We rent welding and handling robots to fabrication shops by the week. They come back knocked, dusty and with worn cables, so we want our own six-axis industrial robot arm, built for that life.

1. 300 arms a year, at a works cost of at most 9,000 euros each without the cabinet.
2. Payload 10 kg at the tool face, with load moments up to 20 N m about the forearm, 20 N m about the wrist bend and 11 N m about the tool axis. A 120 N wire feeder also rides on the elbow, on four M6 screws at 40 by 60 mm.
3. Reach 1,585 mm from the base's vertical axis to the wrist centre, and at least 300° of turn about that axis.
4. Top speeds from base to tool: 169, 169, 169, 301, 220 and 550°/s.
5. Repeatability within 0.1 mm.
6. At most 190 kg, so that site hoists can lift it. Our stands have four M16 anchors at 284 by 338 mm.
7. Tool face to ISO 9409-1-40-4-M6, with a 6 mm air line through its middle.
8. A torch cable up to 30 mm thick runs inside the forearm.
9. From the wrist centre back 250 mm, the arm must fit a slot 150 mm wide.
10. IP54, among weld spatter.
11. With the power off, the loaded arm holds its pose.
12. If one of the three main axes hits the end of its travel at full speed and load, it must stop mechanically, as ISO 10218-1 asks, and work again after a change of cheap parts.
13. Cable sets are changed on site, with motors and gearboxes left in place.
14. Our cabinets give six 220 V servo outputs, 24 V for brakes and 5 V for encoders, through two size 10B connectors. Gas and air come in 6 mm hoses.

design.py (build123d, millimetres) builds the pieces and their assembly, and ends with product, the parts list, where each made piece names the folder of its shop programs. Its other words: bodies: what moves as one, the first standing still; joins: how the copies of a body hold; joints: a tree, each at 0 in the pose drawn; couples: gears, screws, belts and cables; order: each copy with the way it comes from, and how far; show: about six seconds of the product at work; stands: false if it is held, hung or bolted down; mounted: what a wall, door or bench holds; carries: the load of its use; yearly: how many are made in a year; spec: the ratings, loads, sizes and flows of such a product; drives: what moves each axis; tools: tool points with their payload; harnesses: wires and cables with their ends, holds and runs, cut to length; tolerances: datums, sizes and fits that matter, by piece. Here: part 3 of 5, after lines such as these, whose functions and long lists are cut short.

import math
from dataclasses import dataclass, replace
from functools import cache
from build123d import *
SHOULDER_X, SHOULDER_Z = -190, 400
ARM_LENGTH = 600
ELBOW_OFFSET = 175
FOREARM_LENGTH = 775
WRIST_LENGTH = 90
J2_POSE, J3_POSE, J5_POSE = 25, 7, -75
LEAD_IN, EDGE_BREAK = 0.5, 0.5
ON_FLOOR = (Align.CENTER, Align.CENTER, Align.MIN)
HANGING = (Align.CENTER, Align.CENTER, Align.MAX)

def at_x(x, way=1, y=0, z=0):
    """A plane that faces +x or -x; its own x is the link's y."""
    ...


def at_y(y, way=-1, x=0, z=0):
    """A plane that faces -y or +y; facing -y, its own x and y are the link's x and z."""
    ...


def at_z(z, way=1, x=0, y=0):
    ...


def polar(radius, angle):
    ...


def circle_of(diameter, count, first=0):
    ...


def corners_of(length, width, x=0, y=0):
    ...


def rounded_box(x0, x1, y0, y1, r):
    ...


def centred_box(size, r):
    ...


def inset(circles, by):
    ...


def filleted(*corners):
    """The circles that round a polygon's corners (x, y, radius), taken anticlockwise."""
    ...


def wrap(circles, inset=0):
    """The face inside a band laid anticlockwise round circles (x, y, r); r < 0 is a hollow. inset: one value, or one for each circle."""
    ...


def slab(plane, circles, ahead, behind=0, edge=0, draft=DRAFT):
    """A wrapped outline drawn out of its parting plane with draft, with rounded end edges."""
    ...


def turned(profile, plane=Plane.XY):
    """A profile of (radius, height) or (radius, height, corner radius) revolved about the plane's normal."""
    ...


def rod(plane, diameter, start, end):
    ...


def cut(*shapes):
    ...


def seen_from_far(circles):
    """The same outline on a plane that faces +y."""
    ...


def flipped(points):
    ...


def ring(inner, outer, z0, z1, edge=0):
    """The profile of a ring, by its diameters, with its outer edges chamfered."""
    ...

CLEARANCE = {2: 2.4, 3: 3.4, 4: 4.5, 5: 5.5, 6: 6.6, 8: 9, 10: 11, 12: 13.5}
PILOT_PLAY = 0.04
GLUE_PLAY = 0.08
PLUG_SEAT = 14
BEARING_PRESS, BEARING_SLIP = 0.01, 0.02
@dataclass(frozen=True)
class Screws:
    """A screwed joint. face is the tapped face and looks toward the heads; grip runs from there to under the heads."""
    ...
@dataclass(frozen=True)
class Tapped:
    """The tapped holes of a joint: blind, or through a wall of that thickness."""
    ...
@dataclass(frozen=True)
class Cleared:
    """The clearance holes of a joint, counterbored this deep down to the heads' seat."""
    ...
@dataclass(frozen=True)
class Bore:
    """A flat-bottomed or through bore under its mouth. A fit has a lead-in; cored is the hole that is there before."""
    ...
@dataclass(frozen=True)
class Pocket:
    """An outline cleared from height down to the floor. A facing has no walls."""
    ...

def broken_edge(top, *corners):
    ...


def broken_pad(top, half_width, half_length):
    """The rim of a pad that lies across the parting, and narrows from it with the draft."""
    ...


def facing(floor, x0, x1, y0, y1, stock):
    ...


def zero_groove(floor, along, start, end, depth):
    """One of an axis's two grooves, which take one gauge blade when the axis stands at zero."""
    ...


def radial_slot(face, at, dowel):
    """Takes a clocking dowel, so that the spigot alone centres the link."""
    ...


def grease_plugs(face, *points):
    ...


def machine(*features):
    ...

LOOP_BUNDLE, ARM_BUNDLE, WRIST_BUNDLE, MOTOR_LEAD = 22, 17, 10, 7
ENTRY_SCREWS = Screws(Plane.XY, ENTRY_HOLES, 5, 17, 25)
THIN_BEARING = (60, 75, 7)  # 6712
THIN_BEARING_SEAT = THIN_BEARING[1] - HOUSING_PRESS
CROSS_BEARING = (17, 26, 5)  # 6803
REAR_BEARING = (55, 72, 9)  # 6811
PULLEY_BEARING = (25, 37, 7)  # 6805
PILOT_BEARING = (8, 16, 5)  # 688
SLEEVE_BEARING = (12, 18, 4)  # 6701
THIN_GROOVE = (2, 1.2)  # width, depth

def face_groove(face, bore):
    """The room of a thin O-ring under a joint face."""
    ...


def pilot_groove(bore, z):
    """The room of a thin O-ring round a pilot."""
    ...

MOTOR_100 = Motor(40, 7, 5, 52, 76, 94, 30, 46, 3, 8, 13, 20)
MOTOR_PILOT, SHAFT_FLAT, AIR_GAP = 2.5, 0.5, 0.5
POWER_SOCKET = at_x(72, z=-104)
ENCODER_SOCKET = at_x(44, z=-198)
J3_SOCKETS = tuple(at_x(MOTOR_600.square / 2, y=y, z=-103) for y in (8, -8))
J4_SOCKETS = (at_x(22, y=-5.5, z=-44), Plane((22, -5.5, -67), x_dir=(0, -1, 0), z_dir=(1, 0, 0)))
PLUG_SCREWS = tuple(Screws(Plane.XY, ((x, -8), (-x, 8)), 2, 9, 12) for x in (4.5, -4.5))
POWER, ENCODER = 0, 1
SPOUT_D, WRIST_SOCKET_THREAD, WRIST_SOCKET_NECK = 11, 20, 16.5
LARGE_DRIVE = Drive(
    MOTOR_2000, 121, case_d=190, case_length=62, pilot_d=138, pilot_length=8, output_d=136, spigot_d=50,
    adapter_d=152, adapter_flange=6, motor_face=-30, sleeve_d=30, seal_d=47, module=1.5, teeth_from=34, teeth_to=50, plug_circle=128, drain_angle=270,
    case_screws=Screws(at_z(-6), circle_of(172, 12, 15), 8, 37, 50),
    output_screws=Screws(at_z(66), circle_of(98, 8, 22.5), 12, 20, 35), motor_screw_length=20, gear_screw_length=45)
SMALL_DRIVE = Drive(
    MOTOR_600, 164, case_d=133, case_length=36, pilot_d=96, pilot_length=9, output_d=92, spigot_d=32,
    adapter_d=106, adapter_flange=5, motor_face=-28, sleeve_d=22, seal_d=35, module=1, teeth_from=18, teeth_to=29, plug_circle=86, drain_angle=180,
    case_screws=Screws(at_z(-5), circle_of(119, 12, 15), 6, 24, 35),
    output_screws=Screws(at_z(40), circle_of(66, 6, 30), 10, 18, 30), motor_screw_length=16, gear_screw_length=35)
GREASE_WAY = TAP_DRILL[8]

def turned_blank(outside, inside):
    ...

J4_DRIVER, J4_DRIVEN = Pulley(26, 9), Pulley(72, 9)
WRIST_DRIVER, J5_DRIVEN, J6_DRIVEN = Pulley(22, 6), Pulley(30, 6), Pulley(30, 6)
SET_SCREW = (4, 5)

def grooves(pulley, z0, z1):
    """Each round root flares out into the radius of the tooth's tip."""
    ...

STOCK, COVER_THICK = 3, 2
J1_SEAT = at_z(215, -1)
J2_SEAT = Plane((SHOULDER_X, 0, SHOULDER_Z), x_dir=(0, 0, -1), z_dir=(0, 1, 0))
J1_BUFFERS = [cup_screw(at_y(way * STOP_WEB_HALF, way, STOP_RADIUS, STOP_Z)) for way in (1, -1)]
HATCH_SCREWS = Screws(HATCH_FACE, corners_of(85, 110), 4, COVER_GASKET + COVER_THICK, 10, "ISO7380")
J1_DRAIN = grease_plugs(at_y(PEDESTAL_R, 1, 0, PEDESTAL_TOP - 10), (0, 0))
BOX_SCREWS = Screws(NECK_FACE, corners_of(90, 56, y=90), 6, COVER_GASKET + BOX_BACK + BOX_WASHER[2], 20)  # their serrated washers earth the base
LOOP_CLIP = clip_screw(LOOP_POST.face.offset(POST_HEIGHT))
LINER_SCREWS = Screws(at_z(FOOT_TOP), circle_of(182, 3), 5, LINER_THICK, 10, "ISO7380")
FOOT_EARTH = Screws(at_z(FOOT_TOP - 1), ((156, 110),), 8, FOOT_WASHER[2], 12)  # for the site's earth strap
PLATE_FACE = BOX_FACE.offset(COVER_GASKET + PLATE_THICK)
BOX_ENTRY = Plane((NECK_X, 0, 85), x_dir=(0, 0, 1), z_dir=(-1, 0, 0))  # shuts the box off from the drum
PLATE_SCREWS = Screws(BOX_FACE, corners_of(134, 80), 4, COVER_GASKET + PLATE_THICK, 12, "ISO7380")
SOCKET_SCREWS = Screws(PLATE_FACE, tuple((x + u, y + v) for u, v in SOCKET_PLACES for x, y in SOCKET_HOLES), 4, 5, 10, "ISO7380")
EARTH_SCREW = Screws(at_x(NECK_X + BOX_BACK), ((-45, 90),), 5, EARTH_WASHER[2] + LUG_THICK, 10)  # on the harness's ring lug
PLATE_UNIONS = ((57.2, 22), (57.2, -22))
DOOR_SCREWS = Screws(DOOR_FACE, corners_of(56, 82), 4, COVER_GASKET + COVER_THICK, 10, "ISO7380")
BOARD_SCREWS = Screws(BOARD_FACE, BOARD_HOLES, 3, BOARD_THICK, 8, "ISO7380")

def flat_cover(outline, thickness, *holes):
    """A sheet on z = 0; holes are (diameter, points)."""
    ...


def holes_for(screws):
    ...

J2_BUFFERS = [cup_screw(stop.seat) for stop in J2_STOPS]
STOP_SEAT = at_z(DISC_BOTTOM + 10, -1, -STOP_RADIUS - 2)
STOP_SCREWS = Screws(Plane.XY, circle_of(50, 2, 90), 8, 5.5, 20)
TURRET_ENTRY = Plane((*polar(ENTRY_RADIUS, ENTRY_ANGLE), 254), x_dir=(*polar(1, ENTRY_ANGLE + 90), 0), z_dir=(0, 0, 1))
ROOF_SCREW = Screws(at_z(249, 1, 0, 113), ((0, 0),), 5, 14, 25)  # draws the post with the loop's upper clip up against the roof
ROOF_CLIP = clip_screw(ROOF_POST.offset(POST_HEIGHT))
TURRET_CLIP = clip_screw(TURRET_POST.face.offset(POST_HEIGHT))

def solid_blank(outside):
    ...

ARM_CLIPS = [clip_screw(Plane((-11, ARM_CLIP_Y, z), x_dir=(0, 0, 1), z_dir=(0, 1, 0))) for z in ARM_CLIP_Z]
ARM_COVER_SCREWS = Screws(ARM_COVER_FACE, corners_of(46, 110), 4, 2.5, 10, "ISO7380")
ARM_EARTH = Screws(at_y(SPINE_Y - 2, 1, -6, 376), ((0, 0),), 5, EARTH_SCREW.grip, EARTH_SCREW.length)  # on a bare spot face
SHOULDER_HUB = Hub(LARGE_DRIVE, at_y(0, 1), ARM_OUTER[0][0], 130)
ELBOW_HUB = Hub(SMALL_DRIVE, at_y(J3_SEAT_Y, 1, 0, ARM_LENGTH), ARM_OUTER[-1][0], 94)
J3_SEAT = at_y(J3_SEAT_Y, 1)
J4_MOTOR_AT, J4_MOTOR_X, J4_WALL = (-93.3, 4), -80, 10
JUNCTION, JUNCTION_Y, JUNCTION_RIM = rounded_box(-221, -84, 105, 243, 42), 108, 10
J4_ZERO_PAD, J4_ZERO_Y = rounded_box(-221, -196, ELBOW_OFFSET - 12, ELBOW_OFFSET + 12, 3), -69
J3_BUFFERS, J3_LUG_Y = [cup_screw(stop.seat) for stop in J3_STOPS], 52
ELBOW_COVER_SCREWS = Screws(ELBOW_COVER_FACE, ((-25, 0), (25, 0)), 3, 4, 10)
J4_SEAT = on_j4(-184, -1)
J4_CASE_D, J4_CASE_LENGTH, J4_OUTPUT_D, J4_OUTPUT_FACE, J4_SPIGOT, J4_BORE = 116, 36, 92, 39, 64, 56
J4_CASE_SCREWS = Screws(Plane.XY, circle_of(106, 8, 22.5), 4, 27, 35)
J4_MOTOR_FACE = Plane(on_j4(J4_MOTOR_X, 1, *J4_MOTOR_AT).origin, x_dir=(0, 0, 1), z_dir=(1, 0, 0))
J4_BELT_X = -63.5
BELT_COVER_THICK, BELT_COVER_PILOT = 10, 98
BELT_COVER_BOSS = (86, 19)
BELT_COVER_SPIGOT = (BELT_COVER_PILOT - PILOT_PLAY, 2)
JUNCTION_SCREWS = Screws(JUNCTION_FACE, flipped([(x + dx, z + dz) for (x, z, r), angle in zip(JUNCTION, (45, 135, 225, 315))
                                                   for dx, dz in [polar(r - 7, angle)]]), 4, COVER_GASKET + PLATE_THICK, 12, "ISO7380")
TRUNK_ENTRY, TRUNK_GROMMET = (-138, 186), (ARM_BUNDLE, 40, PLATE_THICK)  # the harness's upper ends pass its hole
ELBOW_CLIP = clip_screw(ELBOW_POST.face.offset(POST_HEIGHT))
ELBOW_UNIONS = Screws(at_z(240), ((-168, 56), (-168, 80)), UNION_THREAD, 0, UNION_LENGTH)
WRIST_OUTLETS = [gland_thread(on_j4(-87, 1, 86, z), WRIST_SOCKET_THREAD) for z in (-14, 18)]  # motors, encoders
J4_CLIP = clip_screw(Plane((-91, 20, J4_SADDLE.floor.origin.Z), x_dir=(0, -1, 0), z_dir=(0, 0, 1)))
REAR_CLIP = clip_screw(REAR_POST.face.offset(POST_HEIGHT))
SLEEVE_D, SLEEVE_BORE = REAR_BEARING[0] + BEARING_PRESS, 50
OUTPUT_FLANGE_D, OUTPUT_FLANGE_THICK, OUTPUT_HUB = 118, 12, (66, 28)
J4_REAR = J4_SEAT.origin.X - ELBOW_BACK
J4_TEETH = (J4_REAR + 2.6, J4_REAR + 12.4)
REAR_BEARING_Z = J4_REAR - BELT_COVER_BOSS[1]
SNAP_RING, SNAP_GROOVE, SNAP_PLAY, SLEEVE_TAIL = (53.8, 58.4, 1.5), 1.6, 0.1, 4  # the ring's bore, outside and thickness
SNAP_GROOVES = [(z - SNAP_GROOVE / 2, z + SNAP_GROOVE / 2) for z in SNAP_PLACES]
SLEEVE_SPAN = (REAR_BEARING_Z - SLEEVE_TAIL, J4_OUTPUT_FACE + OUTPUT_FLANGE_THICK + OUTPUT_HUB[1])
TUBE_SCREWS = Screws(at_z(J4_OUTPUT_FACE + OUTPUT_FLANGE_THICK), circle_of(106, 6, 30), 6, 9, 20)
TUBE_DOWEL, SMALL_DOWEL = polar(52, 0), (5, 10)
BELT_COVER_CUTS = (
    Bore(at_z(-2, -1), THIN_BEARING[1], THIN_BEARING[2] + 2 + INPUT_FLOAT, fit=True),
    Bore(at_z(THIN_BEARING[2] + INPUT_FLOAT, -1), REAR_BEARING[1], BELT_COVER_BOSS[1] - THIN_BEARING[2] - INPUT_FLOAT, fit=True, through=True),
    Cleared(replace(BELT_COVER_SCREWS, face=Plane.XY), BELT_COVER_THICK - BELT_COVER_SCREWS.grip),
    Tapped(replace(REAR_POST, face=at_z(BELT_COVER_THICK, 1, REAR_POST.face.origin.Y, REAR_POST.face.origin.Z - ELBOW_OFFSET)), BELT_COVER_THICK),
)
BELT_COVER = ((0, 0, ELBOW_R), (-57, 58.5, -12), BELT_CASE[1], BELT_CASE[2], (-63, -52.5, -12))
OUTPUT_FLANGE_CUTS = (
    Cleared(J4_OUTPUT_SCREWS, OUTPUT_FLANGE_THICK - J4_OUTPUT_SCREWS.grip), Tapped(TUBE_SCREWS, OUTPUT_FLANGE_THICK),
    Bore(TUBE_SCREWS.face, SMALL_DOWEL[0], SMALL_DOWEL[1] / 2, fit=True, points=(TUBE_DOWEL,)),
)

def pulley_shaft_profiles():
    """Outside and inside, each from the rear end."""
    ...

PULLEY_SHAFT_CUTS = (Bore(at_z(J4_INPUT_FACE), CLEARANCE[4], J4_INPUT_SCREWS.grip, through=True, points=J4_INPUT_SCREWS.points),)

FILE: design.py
def make_j4_pulley_shaft():
    with BuildPart() as shaft:
        add(turned_blank(*pulley_shaft_profiles()))
        cut(grooves(J4_DRIVEN, *J4_TEETH))
        machine(*PULLEY_SHAFT_CUTS)
    return shaft.part


def output_flange_profiles():
    z0, z1, r, c = J4_OUTPUT_FACE, J4_OUTPUT_FACE + OUTPUT_FLANGE_THICK, (OUTPUT_FLANGE_D - PILOT_PLAY) / 2, LEAD_IN
    seat, bore, hub, end = J4_SPIGOT / 2, (REAR_BEARING[0] + GLUE_PLAY) / 2, OUTPUT_HUB[0] / 2, SLEEVE_SPAN[1]
    return ([(r - c, z0), (r, z0 + c), (r, z1 - c), (r - c, z1), (hub, z1), (hub, end - 1), (hub - 1, end)],
            [(seat + c, z0), (seat, z0 + c), (seat, z0 + 3), (bore + c, z0 + 3), (bore, z0 + 3 + c), (bore, end - c), (bore + c, end)])


def make_j4_output_flange():
    with BuildPart() as flange:
        add(turned_blank(*output_flange_profiles()))
        machine(*OUTPUT_FLANGE_CUTS)
    return flange.part


def sleeve_profiles():
    """Both mouths flare, for the cables."""
    (z0, z1), r, bore, c = SLEEVE_SPAN, SLEEVE_D / 2, SLEEVE_BORE / 2, LEAD_IN
    return [(r - c, z0), (r, z0 + c), (r, z1 - c), (r - c, z1)], [(bore + 1, z0), (bore, z0 + 2), (bore, z1 - 2), (bore + 1, z1)]


def make_j4_sleeve():
    with BuildPart() as sleeve:
        add(turned_blank(*sleeve_profiles()))
        cut(*(turned(ring(*SNAP_RING[:2], *groove)) for groove in SNAP_GROOVES))
    return sleeve.part


def make_sleeve_snap_ring():
    bore, outside, thickness = SNAP_RING
    with BuildPart() as snap_ring:
        add(turned(ring(bore, outside, -thickness / 2, thickness / 2)))
        Box(outside, 4, thickness, align=(Align.MIN, Align.CENTER, Align.CENTER), mode=Mode.SUBTRACT)
    return snap_ring.part


def make_belt_cover():
    with BuildPart() as cover:
        extrude(wrap(BELT_COVER), BELT_COVER_THICK, dir=(0, 0, 1))
        chamfer(cover.faces().sort_by(Axis.Z)[-1].edges(), 1.5)
        Cylinder(BELT_COVER_SPIGOT[0] / 2, BELT_COVER_SPIGOT[1], align=HANGING)
        Cylinder(BELT_COVER_BOSS[0] / 2, BELT_COVER_BOSS[1], align=ON_FLOOR)
        machine(*BELT_COVER_CUTS)
    return cover.part


# ---------------------------------------------------------------- Forearm tube and fork: origin on the J4 line above J3
TUBE_BACK, TUBE_FRONT = J4_SEAT.origin.X - J4_OUTPUT_FACE, -495
TUBE_BACK_R, TUBE_FRONT_R, TUBE_BORE, FORK_SEAT = 62, 57, 74, 80
FORK_SPIGOT = (FORK_SEAT - 0.1, 3)
TUBE_FLANK = ((-244, 59), (-277, 52.5), (-335, 46), (-400, 44), (-452, 47.5), (-485, 56))  # x, radius
TUBE_SEAT = TUBE_BACK - OUTPUT_FLANGE_THICK
SCALLOP_FLOOR = 45.5
SCALLOP = rounded_box(-360, TUBE_SEAT - TUBE_SCREWS.grip, -13, 13, 5.5)
SCALLOPS = {angle: Pocket(Plane((0, *polar(SCALLOP_FLOOR, angle)), x_dir=(1, 0, 0), z_dir=(0, *polar(1, angle))), SCALLOP, 15) for angle in range(30, 360, 60)}
TUBE_ZERO_PAD = rounded_box(-240, TUBE_BACK + STOCK, -10, 10, 3)
TUBE_FRONT_PAD = rounded_box(TUBE_FRONT - 2, TUBE_FRONT + 9, -4, 4, 1.5)
FORK_SCREWS = Screws(at_x(TUBE_FRONT, -1), tuple(polar(47.5, angle) for angle in (63, 90, 117, 243, 297)), 6, 14, 25)
FORK_DOWEL = polar(48, 0)
TUBE_CUTS = (
    facing(at_x(TUBE_BACK), -70, 70, -66, 66, STOCK),
    Bore(at_x(TUBE_BACK), OUTPUT_FLANGE_D, OUTPUT_FLANGE_THICK, fit=True, cored=TUBE_BORE),
    Bore(at_x(TUBE_SEAT), CLEARANCE[6], TUBE_SCREWS.grip, through=True, points=TUBE_SCREWS.points),
    radial_slot(at_x(TUBE_SEAT), TUBE_DOWEL, SMALL_DOWEL),
    facing(at_x(TUBE_FRONT, -1), -60, 60, -60, 60, STOCK),
    Bore(at_x(TUBE_FRONT, -1), FORK_SEAT, FORK_SPIGOT[1] + 1, fit=True, cored=TUBE_BORE), Tapped(FORK_SCREWS),
    Bore(at_x(TUBE_FRONT, -1), SMALL_DOWEL[0], SMALL_DOWEL[1] / 2, fit=True, points=(FORK_DOWEL,)),
    zero_groove(at_y(J4_ZERO_Y + 2.5), (1, 0, 0), -246, TUBE_BACK + 6, 1.5),
    *SCALLOPS.values(),
)


@cache
def tube_skin():
    with BuildPart() as skin:
        with BuildSketch():
            with BuildLine():
                flank = Spline(TUBE_FLANK)
                Polyline(flank @ 1, (TUBE_FRONT - STOCK, TUBE_FRONT_R), (TUBE_FRONT - STOCK, 0), (TUBE_BACK + STOCK, 0), (TUBE_BACK + STOCK, TUBE_BACK_R + 1),
                         (TUBE_SEAT - 3, TUBE_BACK_R), flank @ 0)
            make_face()
        revolve(axis=Axis.X)
        add(slab(at_y(-50), TUBE_ZERO_PAD, -51 - J4_ZERO_Y))
        add(slab(at_y(-50), TUBE_FRONT_PAD, 10))
    return skin.part


def make_forearm_tube():
    with BuildPart() as tube:
        add(tube_skin())
        cut(rod(at_x(0), TUBE_BORE, TUBE_FRONT - STOCK, TUBE_BACK + STOCK))
        machine(*TUBE_CUTS)
    return tube.part


WRIST_X = -FOREARM_LENGTH
FORK_HALF, FORK_END_R, FORK_GAP, ROOT_GAP, ROOT_FACE = 61, 51, 42, 33, TUBE_FRONT - FORK_SCREWS.grip
FORK_ARCH = ((-745, -40, 1), (-700, -7, 110), (-622, 3, 400))
FORK_CROWN = ((-516, 77, 22), (-640, 76, 450), (-748, 49, 60), (-775, 52, 1))
FORK_SIDE = ((WRIST_X, 0, FORK_END_R), *filleted(*FORK_ARCH, (-534, 1, 36), (-516, -59, 4), (TUBE_FRONT + 6, -59, 2), (TUBE_FRONT + 6, 16, 30), *FORK_CROWN)[1:-1])
FORK_COVER = inset(((WRIST_X, 0, FORK_END_R), *filleted(*FORK_ARCH, (TUBE_FRONT - 1, 1, 6), (TUBE_FRONT - 1, 32, 30), *FORK_CROWN)[1:-1]), 1.5)
ROOT_SECTION = ((0, 0, TUBE_FRONT_R), (54, 4, 10), (54, 95, 10), (-54, 95, 10), (-54, 4, 10))
GASKET = 0.5
BRIDGE_FRONT, BRIDGE_BOTTOM, BRIDGE_TOP = -640, 16, 81
BRIDGE_PAD, BRIDGE_OPENING = rounded_box(-630, -526, -36, 36, 6), rounded_box(-620, -536, -28, 28, 6)
BRIDGE_ROOM = filleted((-632, 22, 4), (ROOT_FACE, 22, 2), (ROOT_FACE, 50, 6), (-526, 72, 10), (-632, 68, 4))
BRIDGE_X, BRIDGE_PAD_HALF = -578, (53, 36)
BRIDGE_SCREWS = Screws(at_z(BRIDGE_TOP), corners_of(94, 62, BRIDGE_X), 3, GASKET + COVER_THICK, 8, "ISO7380")
ACCESS_PLUGS = Screws(at_x(BRIDGE_FRONT, -1), FORK_SCREWS.points[3:], 12, 0, 8, "DIN908")  # screw and driver pass their holes
TORCH_WAY = rounded_box(-25, 25, -28, BRIDGE_BOTTOM, 21)
# The wrist motors' plugs pass the slot under the sealing insert, and the holder's screws are reached from under the arch,
# so the wrist harness is changed with the fork on
HOLDER_EYE, HOLDER_THICK, HOLDER_WIDTH, HOLDER_ENDS = 27, 4, 17, (23, 157)
INSERT_OUTLINE, INSERT_RIM, INSERT_SEAT, INSERT_FREE, INSERT_BORE = ((6, 0, 7), (-6, 0, 7)), 1.5, 3.2, 4, 9
INSERT_MOUTH = at_x(TUBE_FRONT + FORK_SPIGOT[1], z=HOLDER_EYE)
HOLDER_FACE = at_x(INSERT_MOUTH.origin.X)
HOLDER_SCREWS = Screws(HOLDER_FACE.reverse(), flipped([polar(HOLDER_EYE, angle) for angle in HOLDER_ENDS]), 3, HOLDER_FACE.origin.X - ROOT_FACE, 22)
CABLE_WAY = filleted((-525, 22, 1), (-499, 22, 1), (-499, 36, 8), (-525, 62, 1))
J5_MOTOR_X, J6_MOTOR_X, WRIST_MOTOR_Z = -609.8, -557.4, 44
BELT_FLOOR, BRACKET_FLOOR, BRACKET_THICK, WRIST_BELT_Y = 51, 47, 3, 56
BELT_POCKET = ((WRIST_X, 0, 39.5), *filleted((-750, -31, 1), (-712, -2.5, 50), (-622, 15.5, 100), (-522, 16, 7), (-522, 66, 12), (-634, 66, 7),
                                             (-642, 60, 6), (-698, 49, 100), (-752, 34, 12), (-770, 39, 1))[1:-1])
BRACKET_OUTLINE = filleted((32.5, -15, 3), (32.5, 15, 3), (20, 20, 3), (-20, 20, 3), (-32.5, 15, 3), (-32.5, -15, 3), (-20, -20, 3), (20, -20, 3))
BRACKET_SEAT = filleted((34.5, -16, 4.5), (34.5, 16, 4.5), (22, 21.5, 5), (-22, 21.5, 5), (-34.5, 16, 4.5), (-34.5, -16, 4.5), (-22, -21.5, 5), (22, -21.5, 5))
BRACKET_HOLES, BRACKET_TRAVEL, BRACKET_EYES = corners_of(52, 22), 3, circle_of(54, 2)
COVER_POINTS = ((-748, 44.5), (-697, 56), (-642, 66.5), (-587, 70.5), (-725, -18), (-673, 1), (-617, 9), (-561, 9))
CAP_D, CAP_THICK, CAP_SPIGOT = 90, 4, 72
CAP_NOTCHES = (polar(CAP_D / 2, 150), polar(CAP_D / 2, 240))
CAP_POINTS = tuple((WRIST_X + x, z) for x, z in CAP_NOTCHES)
J5_SEAT_Y, J5_OUTPUT_D, J5_SPIGOT = 41, 66, 34
PULLEY_BEARING_Y = BELT_FLOOR - PULLEY_BEARING[2]  # pressed on the pulley; its outer ring lies in the fork (H7) between shoulder and retainer
RETAINER_D, RETAINER_THICK = 77, 1  # the round end of the belt pocket locates it
RETAINER_SCREWS = Screws(at_y(BELT_FLOOR, 1, WRIST_X), circle_of(46, 4), 3, RETAINER_THICK, 6, "ISO7380")
J5_FORK_SCREWS = Screws(at_y(J5_SEAT_Y, 1, WRIST_X), circle_of(52, 8, 22.5), 4, 5, 12)
J5_DOWELS, J5_DOWEL_REACH = circle_of(52, 2, 45), 3  # they take the drive's peak, and reach no further into the fork than the wrist can move aside
SUPPORT_Y, SUPPORT_FLOAT = -43.5, 0.8  # the reducer alone locates the wrist along J5: the trunnion floats in the support bearing
J5_ZERO_PAD, J5_ZERO_Y = rounded_box(WRIST_X - FORK_END_R - 3, WRIST_X - FORK_END_R + 5, -7, 7, 2.5), 52


def side(way, things):
    """Points or circles of the fork's side view, on its near (-1) or far (1) face."""
    return things if way < 0 else seen_from_far(things) if len(things[0]) == 3 else flipped(things)


def bracket_face(way):
    return at_y(way * BRACKET_FLOOR, way, J5_MOTOR_X if way > 0 else J6_MOTOR_X, WRIST_MOTOR_Z)


def wrist_motor_face(way):
    return Plane(bracket_face(way).origin, x_dir=(0, 0, 1), z_dir=(0, way, 0))


def bracket_screws(way):
    return Screws(bracket_face(way), BRACKET_HOLES, 3, BRACKET_THICK, 10, "ISO7380")


def wrist_motor_screws(way):
    return Screws(bracket_face(way).reverse(), MOTOR_100.holes, 3, MOTOR_100.flange, 8)


def fork_cover_screws(way):
    return Screws(at_y(way * FORK_HALF, way), side(way, COVER_POINTS + CAP_POINTS), 3, GASKET + COVER_THICK, 8, "ISO7380")


def fork_side_cuts(way):
    face = at_y(way * FORK_HALF, way)
    return (facing(face, -830, -485, *sorted((way * 55, -way * 80)), 2),
            Pocket(at_y(way * BELT_FLOOR, way), side(way, BELT_POCKET), FORK_HALF - BELT_FLOOR),
            Pocket(bracket_face(way), BRACKET_SEAT, FORK_HALF - BRACKET_FLOOR),
            *(Pocket(at_y(way * 27, way, x, WRIST_MOTOR_Z), centred_box((44, 42), 4.5), BELT_FLOOR - 27) for x in (J5_MOTOR_X, J6_MOTOR_X)),
            Tapped(bracket_screws(way)), Tapped(fork_cover_screws(way)),
            broken_edge(face, *sorted(side(way, ((TUBE_FRONT, -10), (TUBE_FRONT, 30))), reverse=True)))


J5_SEAT = Bore(at_y(J5_SEAT_Y - 2, -1, WRIST_X), J5_OUTPUT_D + 2, 2)
ACCESS_HOLES = Tapped(ACCESS_PLUGS, ACCESS_PLUGS.length)
FORK_CUTS = (
    *fork_side_cuts(-1), *fork_side_cuts(1),
    Bore(at_y(-BELT_FLOOR, -1, WRIST_X), THIN_BEARING_SEAT, BELT_FLOOR + SUPPORT_Y, fit=True),
    Bore(at_y(SUPPORT_Y, -1, WRIST_X), THIN_BEARING[1] - 4, -SUPPORT_Y - FORK_GAP, through=True),
    J5_SEAT,
    Bore(at_y(J5_SEAT_Y, -1, WRIST_X), J5_SPIGOT, BELT_FLOOR - J5_SEAT_Y, fit=True, through=True),
    Bore(at_y(BELT_FLOOR, 1, WRIST_X), PULLEY_BEARING[1], PULLEY_BEARING[2], fit=True, cored=J5_SPIGOT), Tapped(RETAINER_SCREWS),
    Cleared(J5_FORK_SCREWS, BELT_FLOOR - J5_SEAT_Y - J5_FORK_SCREWS.grip),
    Bore(at_y(BELT_FLOOR, 1, WRIST_X), SMALL_DOWEL[0], BELT_FLOOR - J5_SEAT_Y, fit=True, through=True, points=J5_DOWELS),
    facing(at_z(BRIDGE_TOP), -632, -524, -38, 38, STOCK), Tapped(BRIDGE_SCREWS), broken_pad(at_z(BRIDGE_TOP, 1, BRIDGE_X), *BRIDGE_PAD_HALF),
    Bore(at_x(TUBE_FRONT), CLEARANCE[6], FORK_SCREWS.grip, through=True, points=flipped(FORK_SCREWS.points)),
    Bore(at_x(TUBE_FRONT), SMALL_DOWEL[0], 6, fit=True, points=(FORK_DOWEL,)),
    zero_groove(at_x(WRIST_X - FORK_END_R, -1), (0, 1, 0), FORK_GAP - 3, J5_ZERO_Y + 3, STOCK),
    Bore(HOLDER_FACE, CLEARANCE[3], HOLDER_SCREWS.grip, through=True, points=flipped(HOLDER_SCREWS.points)),
    Pocket(INSERT_MOUTH.offset(-INSERT_SEAT), INSERT_OUTLINE, INSERT_SEAT), Pocket(INSERT_MOUTH.offset(-18), inset(INSERT_OUTLINE, INSERT_RIM), 18 - INSERT_SEAT),
)

@cache
def fork_skin():
    with BuildPart() as skin:
        add(slab(at_y(0), FORK_SIDE, FORK_HALF + 2, FORK_HALF + 2))
        with BuildSketch(at_x(TUBE_FRONT + 10)):
            Rectangle(200, 140)
            add(wrap(ROOT_SECTION), mode=Mode.SUBTRACT)
        extrude(amount=-130, mode=Mode.SUBTRACT)
        add(rod(at_x(0), FORK_SEAT + 12, ROOT_FACE, TUBE_FRONT + 6))
        add(slab(at_y(0), J5_ZERO_PAD, 0, J5_ZERO_Y))
        along, across = BRIDGE_PAD_HALF
        add(slab(at_y(0, x=BRIDGE_X), rounded_box(-along, along, 60, BRIDGE_TOP + STOCK, 2), across, across))
    return skin.part


def fork_gap(reach):
    """The room between the beams, carried this far past the fork's outline, and the way of the torch cable, which leaves under the arch."""
    nose, waist = WRIST_X - FORK_END_R - reach, BRIDGE_FRONT - 30
    with BuildPart() as gap:
        with BuildSketch(at_z(-TUBE_FRONT_R - reach)) as plan:
            Polygon((nose, -FORK_GAP), (waist, -FORK_GAP), (BRIDGE_FRONT, -ROOT_GAP), (ROOT_FACE, -ROOT_GAP),
                    (ROOT_FACE, ROOT_GAP), (BRIDGE_FRONT, ROOT_GAP), (waist, FORK_GAP), (nose, FORK_GAP), align=None)
            fillet(plan.vertices().group_by(Axis.X)[-1], 5)
        extrude(amount=TUBE_FRONT_R + BRIDGE_TOP + 2 * reach)
        cut(slab(at_y(0), rounded_box(BRIDGE_FRONT, TUBE_FRONT, BRIDGE_BOTTOM, 200, 6), FORK_HALF, FORK_HALF, draft=0))
        cut(rod(at_y(0, 1, WRIST_X), J5_OUTPUT_D, J5_SEAT_Y - 2, FORK_HALF))
        add(slab(at_x(ROOT_FACE), TORCH_WAY, TUBE_FRONT + 6 - ROOT_FACE, draft=0))
    return gap.part


@cache
def fork_rooms():
    """Motor room, its opening and the cable way"""
    with BuildPart() as rooms:
        add(slab(at_y(0), BRIDGE_ROOM, 28, 28, draft=0))
        add(slab(at_z(60), BRIDGE_OPENING, BRIDGE_TOP + STOCK - 60, draft=0))
        add(slab(at_y(0), CABLE_WAY, 13, 13, draft=0))
    return rooms.part


def make_fork():
    with BuildPart() as fork:
        add(fork_skin())
        cut(fork_gap(5))
        cut(fork_rooms())
        cut(turned(ring(FORK_SPIGOT[0], 240, TUBE_FRONT, TUBE_FRONT + 10), at_x(0)), rod(at_x(0), 100, TUBE_FRONT + FORK_SPIGOT[1], TUBE_FRONT + 10))
        machine(*FORK_CUTS, ACCESS_HOLES)
    return fork.part


def make_cable_holder():
    """Squeezes the sealing insert onto the wrist cables, as a gland's nut does"""
    with BuildPart() as holder:
        with BuildSketch():
            SlotArc(Edge.make_circle(HOLDER_EYE, Plane.XY, *HOLDER_ENDS), HOLDER_WIDTH)
            add(wrap(TORCH_WAY), mode=Mode.SUBTRACT)
            SlotCenterToCenter(2 * HOLDER_EYE, WRIST_BUNDLE + 1, rotation=90, mode=Mode.SUBTRACT)
            with Locations(*flipped(HOLDER_SCREWS.points)):
                Circle(HOLDER_SCREWS.size / 2, mode=Mode.SUBTRACT)
        extrude(amount=HOLDER_THICK)
    return holder.part


def make_sealing_insert():
    """Stretches over the plugs, and closes on the bundle where that is potted"""
    with BuildPart() as insert:
        add(flat_cover(INSERT_OUTLINE, INSERT_FREE, (INSERT_BORE, [(0, 0)])))
    return insert.part


def fork_cover_plate(thickness):
    return flat_cover(tuple((x - WRIST_X, z, r) for x, z, r in FORK_COVER), thickness, (CLEARANCE[3], [(x - WRIST_X, z) for x, z in COVER_POINTS + CAP_POINTS]))


def make_far_fork_cover():
    with BuildPart() as cover:
        add(fork_cover_plate(COVER_THICK))
        chamfer(cover.faces().sort_by(Axis.Z)[0].outer_wire().edges(), EDGE_BREAK)
    return cover.part


def make_near_fork_cover():
    with BuildPart() as cover:
        add(fork_cover_plate(COVER_THICK))
        Hole(CAP_SPIGOT / 2 + 0.2)
        chamfer(cover.faces().sort_by(Axis.Z)[-1].outer_wire().edges(), EDGE_BREAK)
    return cover.part


def make_fork_gasket():
    with BuildPart() as sheet:
        add(fork_cover_plate(GASKET))
        extrude(Pos(-WRIST_X, 0) * wrap(BELT_POCKET), GASKET, dir=(0, 0, 1), mode=Mode.SUBTRACT)
    return sheet.part


def make_bridge_cover():
    with BuildPart() as cover:
        add(flat_cover(BRIDGE_PAD, COVER_THICK, holes_for(BRIDGE_SCREWS)))
    return cover.part


def make_bridge_gasket():
    with BuildPart() as sheet:
        add(flat_cover(BRIDGE_PAD, GASKET, holes_for(BRIDGE_SCREWS)))
        cut(slab(Plane.XY, BRIDGE_OPENING, GASKET, draft=0))
    return sheet.part


CAP_PROFILE = [(CAP_SPIGOT / 2 - LEAD_IN, -COVER_THICK), (CAP_SPIGOT / 2, LEAD_IN - COVER_THICK), (CAP_SPIGOT / 2, 0), (CAP_D / 2, 0),
               (CAP_D / 2, CAP_THICK - 1), (CAP_D / 2 - 1, CAP_THICK)]
CAP_CUTS = (Bore(at_z(CAP_THICK), 8, CAP_THICK + 0.1, points=CAP_NOTCHES),)


def make_j5_cap():
    with BuildPart() as cap:
        add(solid_blank(CAP_PROFILE))
        machine(*CAP_CUTS)
    return cap.part


def make_bearing_retainer():
    """Holds the J5 pulley's bearing on its shoulder, so that it locates the wave generator and takes its thrust both ways"""
    with BuildPart() as retainer:
        add(flat_cover(RETAINER_D, RETAINER_THICK, (J5_SPIGOT, [(0, 0)]), holes_for(RETAINER_SCREWS)))
    return retainer.part


def make_motor_bracket():
    """Slides in its slots to tension the belt, pulled by a spring balance in its rear eye"""
    with BuildPart() as bracket:
        add(flat_cover(BRACKET_OUTLINE, BRACKET_THICK, (MOTOR_100.pilot + 0.3, [(0, 0)]), (MOTOR_100.screw, MOTOR_100.holes), (4, BRACKET_EYES)))
        with BuildSketch():
            with Locations(*BRACKET_HOLES):
                SlotCenterToCenter(BRACKET_TRAVEL, CLEARANCE[3])
        extrude(amount=BRACKET_THICK, mode=Mode.SUBTRACT)
    return bracket.part


# ---------------------------------------------------------------- Wrist: origin on the wrist centre, flange toward -x
# Pieces on the J5 and J6 axes have z along that axis, counted from the wrist centre.
FAR, NEAR, AHEAD = at_y(0, 1), at_y(0, -1), at_x(0, -1)
WRIST_HALF, WRIST_FRONT, WRIST_CHAMFER, WRIST_DISC_R, WRIST_DISC = 37, 68, 8, 47.5, (11, 24)
J5_CASE_D, J5_CASE_SPAN, J5_HUB_D, J5_HUB_END = 90, (22, 40), 26, 44
J5_CASE_SCREWS = Screws(at_z(J5_CASE_SPAN[0]), circle_of(80, 6, 30), 4, 13, 20)
WRIST_TEETH = (WRIST_BELT_Y - 3.5, WRIST_BELT_Y + 4)
J5_PULLEY_PILOT = 10
PILOT_BEARING_Y = J5_CASE_SPAN[0] - PILOT_BEARING[2]  # with the bearing under the belt, it keeps the pull off the wave generator
J5_CASE_FACE, J5_RING = at_z(J5_CASE_SPAN[0], -1), 69
J5_PULLEY_SCREWS = Screws(at_z(J5_HUB_END), circle_of(17, 3), 3, 9.5, 16)
GEAR_ROOM, MITRE_MODULE, MITRE_TEETH, MITRE_FACE, MITRE_BACK, MITRE_SCREW = 40, 1.5, 24, 7, 35, 26
GEAR_ROOM_FLOOR, GEAR_WAY_END = 14, 11  # shut toward J5; a third full of grease, so that its seals see under 0.2 bar
TRUNNION_SPAN, CROSS_SEATS, CIRCLIP = (32, 52.5), (MITRE_BACK, 44), (26.8, 1.2)
TRUNNION_RING = (GEAR_ROOM - 2 * THIN_GROOVE[1], 34.5)  # bore, place
CROSS_SEAL, CROSS_SEAL_BACK, CROSS_STUB, J6_PULLEY_SEAT = (CROSS_BEARING[0], 23, 3), 52, 8, 52.8
J6_PULLEY_Y = J6_PULLEY_SEAT + J6_DRIVEN.belt_width / 2 + 0.5
MITRE_TWIST, GEAR_SHIM = 15, (17.1, 20, 0.3)  # shims are picked to set the backlash
TRUNNION_SCREWS = Screws(at_z(WRIST_HALF), circle_of(49, 6), 3, 10, 16)
J6_BODY_D, J6_BODY_START, J6_CASE_D, J6_CASE_END, J6_OUTPUT_D, J6_OUTPUT_FACE, J6_SPIGOT, J6_BORE = 62, 51, 70, 76, 50, 79, 24, 13
J6_RATIO, J6_MOUNT_D, J6_NECK = 50, 79, (38, 37)
J6_RING, FLANGE_RING = (J6_BODY_D - 2 * THIN_GROOVE[1], 64), 27
J6_CASE_SCREWS = Screws(at_z(WRIST_FRONT), circle_of(71, 8, 22.5), 3, 4, 10)
FLANGE_D, FLANGE_RECESS, RECESS_DEPTH, FLANGE_CIRCLE = 50, 25, 6.5, 40  # ISO 9409-1-40-4-M6
FLANGE_SCREWS = Screws(at_z(J6_OUTPUT_FACE), circle_of(FLANGE_CIRCLE, 8, 22.5), 3, 7, 12)
J6_SLEEVE_D, J6_SLEEVE_WALL, J6_SLEEVE_SPAN = 12, 1, (-WRIST_HALF, WRIST_LENGTH - RECESS_DEPTH)  # for one air line or a fibre
J6_SLEEVE_GROUND = J6_SLEEVE_D - 0.05
SLEEVE_SEAL = (J6_SLEEVE_GROUND, SLEEVE_BEARING[1], 4)
SLEEVE_SEAT = (26, WRIST_HALF - 2)  # floor and mouth, for the bearing and the seal
WRIST_PORTS = grease_plugs(at_z(2 - WRIST_HALF, -1), (0, 6), (-38, 6))  # grease in and out
J5_CASE_HOLES = [replace(J5_CASE_SCREWS, points=tuple(p for p in J5_CASE_SCREWS.points if (p[0] > -1) == in_disc)).on(FAR) for in_disc in (True, False)]
DISC_HOLES = Tapped(J5_CASE_HOLES[0], J5_CASE_SPAN[0] - WRIST_DISC[0])
WRIST_CUTS = (
    Bore(FAR.offset(WRIST_HALF), 2 * WRIST_DISC_R + 0.2, WRIST_HALF - WRIST_DISC[1]),
    Bore(FAR.offset(WRIST_DISC[1]), J5_CASE_D, WRIST_DISC[1] - J5_CASE_SPAN[0], fit=True),
    Tapped(J5_CASE_HOLES[1]),
    Bore(FAR.offset(J5_CASE_SPAN[0]), PILOT_BEARING[1] - BEARING_PRESS, PILOT_BEARING[2], fit=True), Bore(FAR.offset(PILOT_BEARING_Y), PILOT_BEARING[1] - 2.5, 1),
    Bore(NEAR.offset(WRIST_HALF), GEAR_ROOM, GEAR_ROOM_FLOOR + WRIST_HALF, fit=True), Tapped(TRUNNION_SCREWS.on(NEAR)),
    Bore(AHEAD.offset(WRIST_FRONT), J6_BODY_D, WRIST_FRONT - J6_BODY_START + 0.5, fit=True),
    Bore(AHEAD.offset(J6_BODY_START - 0.5), GEAR_ROOM - 1, J6_BODY_START - 0.5 - GEAR_WAY_END), Tapped(J6_CASE_SCREWS.on(AHEAD)),
    Bore(at_x(WRIST_HALF), SLEEVE_SEAL[1] + 3, 2), Bore(at_x(SLEEVE_SEAT[1]), SLEEVE_BEARING[1] - 2 * BEARING_PRESS, SLEEVE_SEAT[1] - SLEEVE_SEAT[0], fit=True),
    Bore(at_x(SLEEVE_SEAT[0]), J6_BORE + 3, 8, through=True),
    Bore(WRIST_PORTS.face.offset(2), PLUG_SEAT, 2, points=WRIST_PORTS.points), Tapped(WRIST_PORTS),
    Bore(WRIST_PORTS.face.offset(-WRIST_PORTS.thread), GREASE_WAY, 9, through=True, points=WRIST_PORTS.points),
    zero_groove(FAR.offset(WRIST_HALF - 2), (1, 0, 0), -WRIST_FRONT - 3, 3 - WRIST_DISC_R, 2),  # for J5 and J6
)
FLANGE_CUTS = (
    Cleared(FLANGE_SCREWS, WRIST_LENGTH - J6_OUTPUT_FACE - FLANGE_SCREWS.grip),
    Tapped(Screws(at_z(WRIST_LENGTH), circle_of(FLANGE_CIRCLE, 4, 45), 6, 0, 9), WRIST_LENGTH - J6_OUTPUT_FACE),
    Bore(at_z(WRIST_LENGTH), 6, 7, fit=True, points=(polar(FLANGE_CIRCLE / 2, -90),)),
    zero_groove(at_z(WRIST_LENGTH - 4), (1, 0, 0), FLANGE_D / 2 - 3.5, FLANGE_D / 2 + 3, 4),
)


def wrist_outline(radius):
    with BuildSketch() as outline:
        Circle(radius)
        Rectangle(WRIST_FRONT, 2 * WRIST_HALF, align=(Align.MAX, Align.CENTER))
        if radius > WRIST_HALF:
            fillet(outline.vertices().group_by(Axis.X)[1], 12)
    return outline.face()


def make_wrist_body():
    with BuildPart() as body:
        extrude(NEAR * wrist_outline(WRIST_HALF), WRIST_HALF, both=True)
        rims = [edge for face in body.faces().filter_by(Plane.XZ) for edge in face.edges().sort_by(Axis.X)[1:]]
        chamfer(rims, WRIST_CHAMFER)
        extrude(FAR.offset(WRIST_DISC[0]) * wrist_outline(WRIST_DISC_R), WRIST_DISC[1] - WRIST_DISC[0])
        machine(*WRIST_CUTS, DISC_HOLES)
    return body.part


def make_j5_circular_spline():
    with BuildPart() as case:
        add(turned(ring(J5_OUTPUT_D + 0.1, J5_CASE_D - PILOT_PLAY, *J5_CASE_SPAN, LEAD_IN)))
        add(turned(ring(J5_HUB_D + 0.1, J5_OUTPUT_D + 1, J5_CASE_SPAN[0], J5_CASE_SPAN[0] + 2)))
        cut(rod(Plane.XY, J5_OUTPUT_D + 4.1, 26.95, 35.05), face_groove(J5_CASE_FACE, J5_RING))
        machine(Cleared(J5_CASE_SCREWS, 6))
    return case.part


def make_j5_flexspline():
    with BuildPart() as output:
        add([rod(Plane.XY, J5_OUTPUT_D, J5_CASE_SPAN[0] + 3, J5_SEAT_Y), rod(Plane.XY, J5_OUTPUT_D + 4, 27, 35)])
        add(turned(ring(0, J5_SPIGOT - PILOT_PLAY, J5_SEAT_Y - 1, J5_SEAT_Y + 2.5, LEAD_IN)))
        Hole(J5_HUB_D / 2 + 0.05)
        cut(rod(Plane.XY, 44.1, 0, 33.05))
        machine(Tapped(replace(J5_FORK_SCREWS, face=at_z(J5_SEAT_Y))),
                Bore(at_z(J5_SEAT_Y), SMALL_DOWEL[0], SMALL_DOWEL[1] - J5_DOWEL_REACH, points=J5_DOWELS))
    return output.part


def make_j5_wave_generator():
    with BuildPart() as generator:
        add([rod(Plane.XY, J5_HUB_D, J5_CASE_SPAN[0] + 1, J5_HUB_END), rod(Plane.XY, 44, 25, 33)])
        machine(Bore(at_z(J5_HUB_END), J5_PULLEY_PILOT, J5_HUB_END, fit=True), Tapped(J5_PULLEY_SCREWS))
    return generator.part


def j5_pulley_profile():
    """Journal for the pilot bearing, pilot in the wave generator, bearing seat, shoulder and rim."""
    journal, pilot, seat, c = (PILOT_BEARING[0] - BEARING_SLIP) / 2, (J5_PULLEY_PILOT - PILOT_PLAY) / 2, (PULLEY_BEARING[0] + BEARING_PRESS) / 2, LEAD_IN
    step, shoulder = J5_CASE_SPAN[0] + 1.5, PULLEY_BEARING_Y + PULLEY_BEARING[2]
    return [(journal - c, PILOT_BEARING_Y), (journal, PILOT_BEARING_Y + c), (journal, step), (pilot - c, step), (pilot, step + c), (pilot, J5_HUB_END),
            (seat - c, J5_HUB_END), (seat, J5_HUB_END + c), (seat, shoulder), (J5_DRIVEN.radius, shoulder), (J5_DRIVEN.radius, WRIST_TEETH[1])]


J5_PULLEY_CUTS = (Cleared(J5_PULLEY_SCREWS, WRIST_TEETH[1] - J5_HUB_END - J5_PULLEY_SCREWS.grip),)


def make_j5_pulley():
    with BuildPart() as pulley:
        add(solid_blank(j5_pulley_profile()))
        cut(grooves(J5_DRIVEN, *WRIST_TEETH))
        machine(*J5_PULLEY_CUTS)
    return pulley.part


def trunnion_profiles():
    (z0, z1), c, pilot, seat, bore = TRUNNION_SPAN, LEAD_IN, (GEAR_ROOM - PILOT_PLAY) / 2, (THIN_BEARING[0] - BEARING_SLIP) / 2, CROSS_BEARING[1] / 2
    collar, floor = THIN_BEARING[2] - SUPPORT_Y + SUPPORT_FLOAT, CROSS_SEATS[1] + CROSS_BEARING[2]
    seal, recess = CROSS_SEAL[1] / 2, J6_DRIVEN.radius + 2
    return ([(pilot - c, z0), (pilot, z0 + c), (pilot, WRIST_HALF), (seat - c, WRIST_HALF), (seat, WRIST_HALF + c), (seat, collar), (seat + 2, collar), (seat + 2, z1)],
            [(bore + 0.3, z0), (bore, z0 + 0.3), (bore, floor), (seal, floor), (seal, CROSS_SEAL_BACK - 0.3), (seal + 0.3, CROSS_SEAL_BACK),
             (recess, CROSS_SEAL_BACK), (recess + c, z1)])


TRUNNION_CUTS = (Cleared(TRUNNION_SCREWS, TRUNNION_SPAN[1] - WRIST_HALF - TRUNNION_SCREWS.grip),)
CIRCLIP_GROOVE = (CROSS_SEATS[0] - CIRCLIP[1] - 0.1, CROSS_SEATS[0])  # for a snap ring SB 26, which has no lugs


def make_trunnion():
    """Carries the J5 support bearing outside and the J6 cross shaft inside"""
    with BuildPart() as trunnion:
        add(turned_blank(*trunnion_profiles()))
        cut(rod(Plane.XY, CIRCLIP[0], *CIRCLIP_GROOVE), pilot_groove(*TRUNNION_RING))
        machine(*TRUNNION_CUTS)
    return trunnion.part


def make_circlip():
    with BuildPart() as circlip:
        add(turned(ring(23.3, CIRCLIP[0], -CIRCLIP[1], 0)))
        Box(CIRCLIP[0], 4, 4, align=(Align.MIN, Align.CENTER, Align.CENTER), mode=Mode.SUBTRACT)
    return circlip.part


SHAFT_TIP, GEAR_SEAT_R, CROSS_SEAT_R = 17, (CROSS_BEARING[0] - BEARING_SLIP) / 2, (CROSS_BEARING[0] + BEARING_PRESS) / 2
CROSS_COLLAR_R, CROSS_STUB_R = 9.8, (CROSS_STUB - BEARING_SLIP) / 2
CROSS_SHAFT_PROFILE = [(GEAR_SEAT_R - LEAD_IN, SHAFT_TIP), (GEAR_SEAT_R, SHAFT_TIP + LEAD_IN), (GEAR_SEAT_R, MITRE_BACK), (CROSS_SEAT_R, MITRE_BACK + LEAD_IN),
                       (CROSS_SEAT_R, CROSS_SEATS[0] + CROSS_BEARING[2]), (CROSS_COLLAR_R, CROSS_SEATS[0] + CROSS_BEARING[2]), (CROSS_COLLAR_R, CROSS_SEATS[1]),
                       (CROSS_SEAT_R, CROSS_SEATS[1]), (CROSS_SEAT_R, J6_PULLEY_SEAT - 1), (CROSS_SEAT_R - LEAD_IN, J6_PULLEY_SEAT), (CROSS_STUB_R, J6_PULLEY_SEAT),
                       (CROSS_STUB_R, WRIST_TEETH[1] - LEAD_IN), (CROSS_STUB_R - LEAD_IN, WRIST_TEETH[1])]
STUB_FLAT = Pocket(at_x(CROSS_STUB / 2 - SHAFT_FLAT), rounded_box(-9, 9, J6_PULLEY_SEAT + 0.5, WRIST_TEETH[1] + 3, 3.2), SHAFT_FLAT)
MITRE_FLAT = Pocket(at_x(CROSS_BEARING[0] / 2 - SHAFT_FLAT), rounded_box(-9, 9, MITRE_SCREW - 3.5, MITRE_SCREW + 3.5, 3.2), SHAFT_FLAT)


def make_j6_cross_shaft():
    with BuildPart() as shaft:
        add(solid_blank(CROSS_SHAFT_PROFILE))
        machine(MITRE_FLAT, STUB_FLAT)
    return shaft.part


def make_mitre_gear(hand):
    """Spiral teeth toward the apex at the origin, set a quarter pitch from the set screw so that the two hands mesh."""
    m, r, half = MITRE_MODULE, MITRE_MODULE * MITRE_TEETH / 2, math.sqrt(0.5)
    toe = 1 - MITRE_FACE * half / r
    root = (r - 1.25 * m * half, r + 1.25 * m * half)
    with BuildPart() as tooth:
        for along in (0, 0.5, 1):
            share = 1 - along * (1 - toe)
            section = Plane((r * share, 0, r * share), x_dir=(1, 0, -1), z_dir=(1, 0, 1))
            with BuildSketch(Plane(Rot(0, 0, -hand * MITRE_TWIST * along) * section.location)):
                with BuildLine():
                    flanks = [ThreePointArc(*((u * m * share, way * v * m * share) for u, v in ((-1.4, 1.0), (0, 0.74), (1, 0.32)))) for way in (1, -1)]
                    Line(flanks[0] @ 0, flanks[1] @ 0)
                    Line(flanks[0] @ 1, flanks[1] @ 1)
                make_face()
        loft()
    with BuildPart() as gear:
        heel, bore = (root[0] + 0.1, root[1] + 0.1), CROSS_BEARING[0] / 2
        add(turned([(bore, root[1] * toe - 0.1), (root[0] * toe - 0.1, root[1] * toe - 0.1), heel, (14, heel[0] + heel[1] - 14),
                    (14, MITRE_BACK - 5), (9.8, MITRE_BACK - 5), (9.8, MITRE_BACK - GEAR_SHIM[2]), (bore, MITRE_BACK - GEAR_SHIM[2])]))
        with PolarLocations(0, MITRE_TEETH, 90 / MITRE_TEETH):
            add(tooth.part)
        cut(rod(at_x(0, z=MITRE_SCREW), SET_SCREW[0], 0, 14))
    return gear.part


def make_j6_circular_spline():
    with BuildPart() as case:
        add(turned(ring(20.1, J6_NECK[0], J6_NECK[1], J6_BODY_START + 1, LEAD_IN)))
        add(turned(ring(20.1, J6_BODY_D - PILOT_PLAY, J6_BODY_START, WRIST_FRONT + 1, LEAD_IN)))
        add(turned(ring(J6_OUTPUT_D, J6_MOUNT_D, WRIST_FRONT, WRIST_FRONT + J6_CASE_SCREWS.grip, LEAD_IN)))
        add(turned(ring(J6_OUTPUT_D, J6_CASE_D, WRIST_FRONT, J6_CASE_END, LEAD_IN)))
        cut(rod(Plane.XY, J6_OUTPUT_D + 0.1, 53, J6_CASE_END), rod(Plane.XY, 56.1, 66.95, 73.05), pilot_groove(*J6_RING))
        machine(Cleared(J6_CASE_SCREWS, 6))
    return case.part


def make_j6_flexspline():
    with BuildPart() as output:
        add([rod(Plane.XY, J6_OUTPUT_D, 54, J6_OUTPUT_FACE), rod(Plane.XY, 56, 67, 73)])
        add(turned(ring(0, J6_SPIGOT - PILOT_PLAY, J6_OUTPUT_FACE - 1, J6_OUTPUT_FACE + 1.5, LEAD_IN)))
        cut(rod(Plane.XY, J6_BORE, 0, WRIST_LENGTH), rod(Plane.XY, 42.1, 53, 61.05), rod(Plane.XY, 20.1, 53, 72.05), face_groove(FLANGE_SCREWS.face, FLANGE_RING))
        machine(Tapped(FLANGE_SCREWS))
    return output.part


def make_j6_wave_generator():
    with BuildPart() as generator:
        add(turned(ring(0, CROSS_BEARING[0], SHAFT_TIP, MITRE_BACK + 1, LEAD_IN)))
        add([rod(Plane.XY, 20, MITRE_BACK, 72), rod(Plane.XY, 42, 53.05, 61)])
        cut(rod(Plane.XY, J6_BORE, 0, WRIST_LENGTH))
        machine(MITRE_FLAT)
    return generator.part


def flange_profiles():
    z0, z1, r, c, seat, bore, recess = J6_OUTPUT_FACE, WRIST_LENGTH, FLANGE_D / 2, LEAD_IN, J6_SPIGOT / 2, J6_SLEEVE_D / 2 + 0.05, FLANGE_RECESS / 2
    return ([(r - c, z0), (r, z0 + c), (r, z1 - 1), (r - 1, z1)],
            [(seat + c, z0), (seat, z0 + c), (seat, z0 + 2), (bore, z0 + 2), (bore, J6_SLEEVE_SPAN[1]), (recess, J6_SLEEVE_SPAN[1]), (recess, z1 - c), (recess + c, z1)])


def make_tool_flange():
    with BuildPart() as flange:
        add(turned_blank(*flange_profiles()))
        machine(*FLANGE_CUTS)
    return flange.part


def make_j6_sleeve():
    with BuildPart() as sleeve:
        add(turned(ring(J6_SLEEVE_D - 2 * J6_SLEEVE_WALL, J6_SLEEVE_GROUND, *J6_SLEEVE_SPAN)))
    return sleeve.part


# ---------------------------------------------------------------- Frames of the links, as drawn
BASE = TURRET = Location()
ARM = Pos(SHOULDER_X, 0, SHOULDER_Z) * Rot(0, J2_POSE, 0)
ELBOW = ARM * Pos(0, 0, ARM_LENGTH) * Rot(0, J3_POSE, 0)
FOREARM = ELBOW * Pos(0, 0, ELBOW_OFFSET)
WRIST = FOREARM * Pos(WRIST_X, 0, 0) * Rot(0, J5_POSE, 0)
J1, J2, J3, J4 = J1_SEAT.location, J2_SEAT.location, ELBOW * J3_SEAT.location, ELBOW * J4_SEAT.location
J5, J5_FORK = WRIST * FAR.location, FOREARM * at_y(0, 1, WRIST_X).location
CROSS, J6 = WRIST * NEAR.location, WRIST * AHEAD.location
M1, M2, M3 = (seat * Pos(0, 0, d.motor_face) for seat, d in ((J1, LARGE_DRIVE), (J2, LARGE_DRIVE), (J3, SMALL_DRIVE)))
M4, M5, M6 = ELBOW * J4_MOTOR_FACE.location, FOREARM * wrist_motor_face(1).location, FOREARM * wrist_motor_face(-1).location
J2_OUTPUT, J3_OUTPUT = ARM * SHOULDER_HUB.seat.location, ARM * ELBOW_HUB.seat.location
J4_ROTOR = M4 * Rot(0, 0, -90)
J4_PULLEY = J4_ROTOR * Pos(0, 0, J4_BELT_X - J4_MOTOR_X)
WRIST_PULLEYS = [motor * Pos(0, 0, WRIST_BELT_Y - BRACKET_FLOOR) for motor in (M5, M6)]
J6_PULLEY = CROSS * Pos(0, 0, J6_PULLEY_Y)
THIN_BEARINGS = (J4 * Pos(0, 0, J4_REAR - THIN_BEARING[2]), CROSS * Pos(0, 0, -SUPPORT_Y))
SLEEVE_SUPPORT = J6 * Pos(0, 0, -SLEEVE_SEAT[0] - SLEEVE_BEARING[2])
J5_DOWEL_PLACES = [J5_FORK * Pos(*at, J5_SEAT_Y + J5_DOWEL_REACH - SMALL_DOWEL[1]) for at in J5_DOWELS]

REAR_SUPPORT = J4 * Pos(0, 0, REAR_BEARING_Z)
PULLEY_SUPPORT, PILOT_SUPPORT = J5 * Pos(0, 0, PULLEY_BEARING_Y), J5 * Pos(0, 0, PILOT_BEARING_Y)
POWER_PLUGS = [motor * POWER_SOCKET.location for motor in (M1, M2)]
ENCODER_PLUGS = [motor * ENCODER_SOCKET.location for motor in (M1, M2)]
SMALL_PLUGS = [[motor * sockets[kind].location for motor, sockets in ((M3, J3_SOCKETS), (M4, J4_SOCKETS))] for kind in (POWER, ENCODER)]
OUTLET_PLACES = [ELBOW * outlet.face.location for outlet in WRIST_OUTLETS]
WRIST_PLUG_PLACES = [place * Pos(0, 0, WRIST_SOCKET_NECK) * Rot(0, 0, turn) for place, turn in zip(OUTLET_PLACES, (-50, 0))]
LARGE_CLIPS = [LOOP_CLIP.face.location, ROOF_CLIP.face.location]
MEDIUM_CLIPS = [TURRET_CLIP.face.location, *(ARM * clip.face.location for clip in ARM_CLIPS), ELBOW * ELBOW_CLIP.face.location]
SMALL_CLIPS = [ELBOW * REAR_CLIP.face.location]
LEAD_CLIP = ELBOW * J4_CLIP.face.location
ENTRIES = [TURRET_ENTRY.location, BOX_ENTRY.location]
INSERT = FOREARM * INSERT_MOUTH.offset(-INSERT_SEAT).location
UNIONS = [*(PLATE_FACE.location * Pos(at) for at in PLATE_UNIONS), *(ELBOW * place for place in ELBOW_UNIONS.places(0))]
GROMMET = ELBOW * at_y(JUNCTION_Y + JUNCTION_SCREWS.grip, 1, *TRUNK_ENTRY).location

SCREWED = {  # name: the joints that take it, each as (body, frame, screws)
    "Large case screw": [("turret", seat, LARGE_DRIVE.case_screws) for seat in (J1, J2)],
    "Large output screw": [("base", J1, LARGE_DRIVE.output_screws), ("upper arm", J2_OUTPUT, LARGE_DRIVE.output_screws)],
    "Large motor screw": [("turret", seat, LARGE_DRIVE.motor_screws) for seat in (J1, J2)],
    "Large gear screw, thread lock": [("J1 rotor", J1, LARGE_DRIVE.gear_screw), ("J2 rotor", J2, LARGE_DRIVE.gear_screw)],
    "Grease plug": [("turret", J1, LARGE_DRIVE.plugs), ("turret", J2, LARGE_DRIVE.plugs), ("elbow", J3, SMALL_DRIVE.plugs),
                    ("base", BASE, J1_DRAIN), ("upper arm", ARM, SHOULDER_HUB.drain), ("upper arm", ARM, ELBOW_HUB.drain), ("wrist", WRIST, WRIST_PORTS)],
    "J3 case screw": [("elbow", J3, SMALL_DRIVE.case_screws)],
    "J3 output screw": [("upper arm", J3_OUTPUT, SMALL_DRIVE.output_screws)],
    "J3 motor screw": [("elbow", J3, SMALL_DRIVE.motor_screws)],
    "J3 gear screw, thread lock": [("J3 rotor", J3, SMALL_DRIVE.gear_screw)],
    "Box screw": [("base", BASE, BOX_SCREWS)],
    "Plate screw": [("base", BASE, PLATE_SCREWS)],
    "Socket screw": [("base", BASE, SOCKET_SCREWS)],
    "Earth screw": [("base", BASE, EARTH_SCREW), ("upper arm", ARM, ARM_EARTH)],
    "Foot earth screw": [("base", BASE, FOOT_EARTH)],
    "Door screw": [("base", BASE, DOOR_SCREWS)],
    "Hatch screw": [("base", BASE, HATCH_SCREWS)],
    "Plug screw": [("elbow", plug, PLUG_SCREWS[kind]) for kind in (POWER, ENCODER) for plug in SMALL_PLUGS[kind]],
    "Buffer screw, thread lock": [*(("base", BASE, s) for s in J1_BUFFERS), *(("turret", TURRET, s) for s in J2_BUFFERS), *(("elbow", ELBOW, s) for s in J3_BUFFERS)],
    "Stop screw, thread lock": [("turret", STOP_SEAT.location, STOP_SCREWS)],
    "Liner screw": [("base", BASE, LINER_SCREWS)],
    "Entry screw": [(body, place, ENTRY_SCREWS) for body, place in zip(("turret", "base"), ENTRIES)],
    "Roof screw, thread lock": [("turret", TURRET, ROOF_SCREW)],
    "Board screw": [("base", BASE, BOARD_SCREWS)],
    "Hub cover screw": [("upper arm", ARM, hub.cover_screws) for hub in (SHOULDER_HUB, ELBOW_HUB)],
    "Arm cover screw": [("upper arm", ARM, ARM_COVER_SCREWS)],
    "Clip screw": [("base", BASE, LOOP_CLIP), ("turret", TURRET, TURRET_CLIP), *(("upper arm", ARM, clip) for clip in ARM_CLIPS),
                   ("elbow", ELBOW, ELBOW_CLIP), ("elbow", ELBOW, REAR_CLIP), ("turret", TURRET, ROOF_CLIP), ("elbow", ELBOW, J4_CLIP)],
    "Elbow cover screw": [("elbow", ELBOW, ELBOW_COVER_SCREWS)],
    "Junction screw": [("elbow", ELBOW, JUNCTION_SCREWS)],
    "J4 case screw": [("elbow", J4, J4_CASE_SCREWS)],
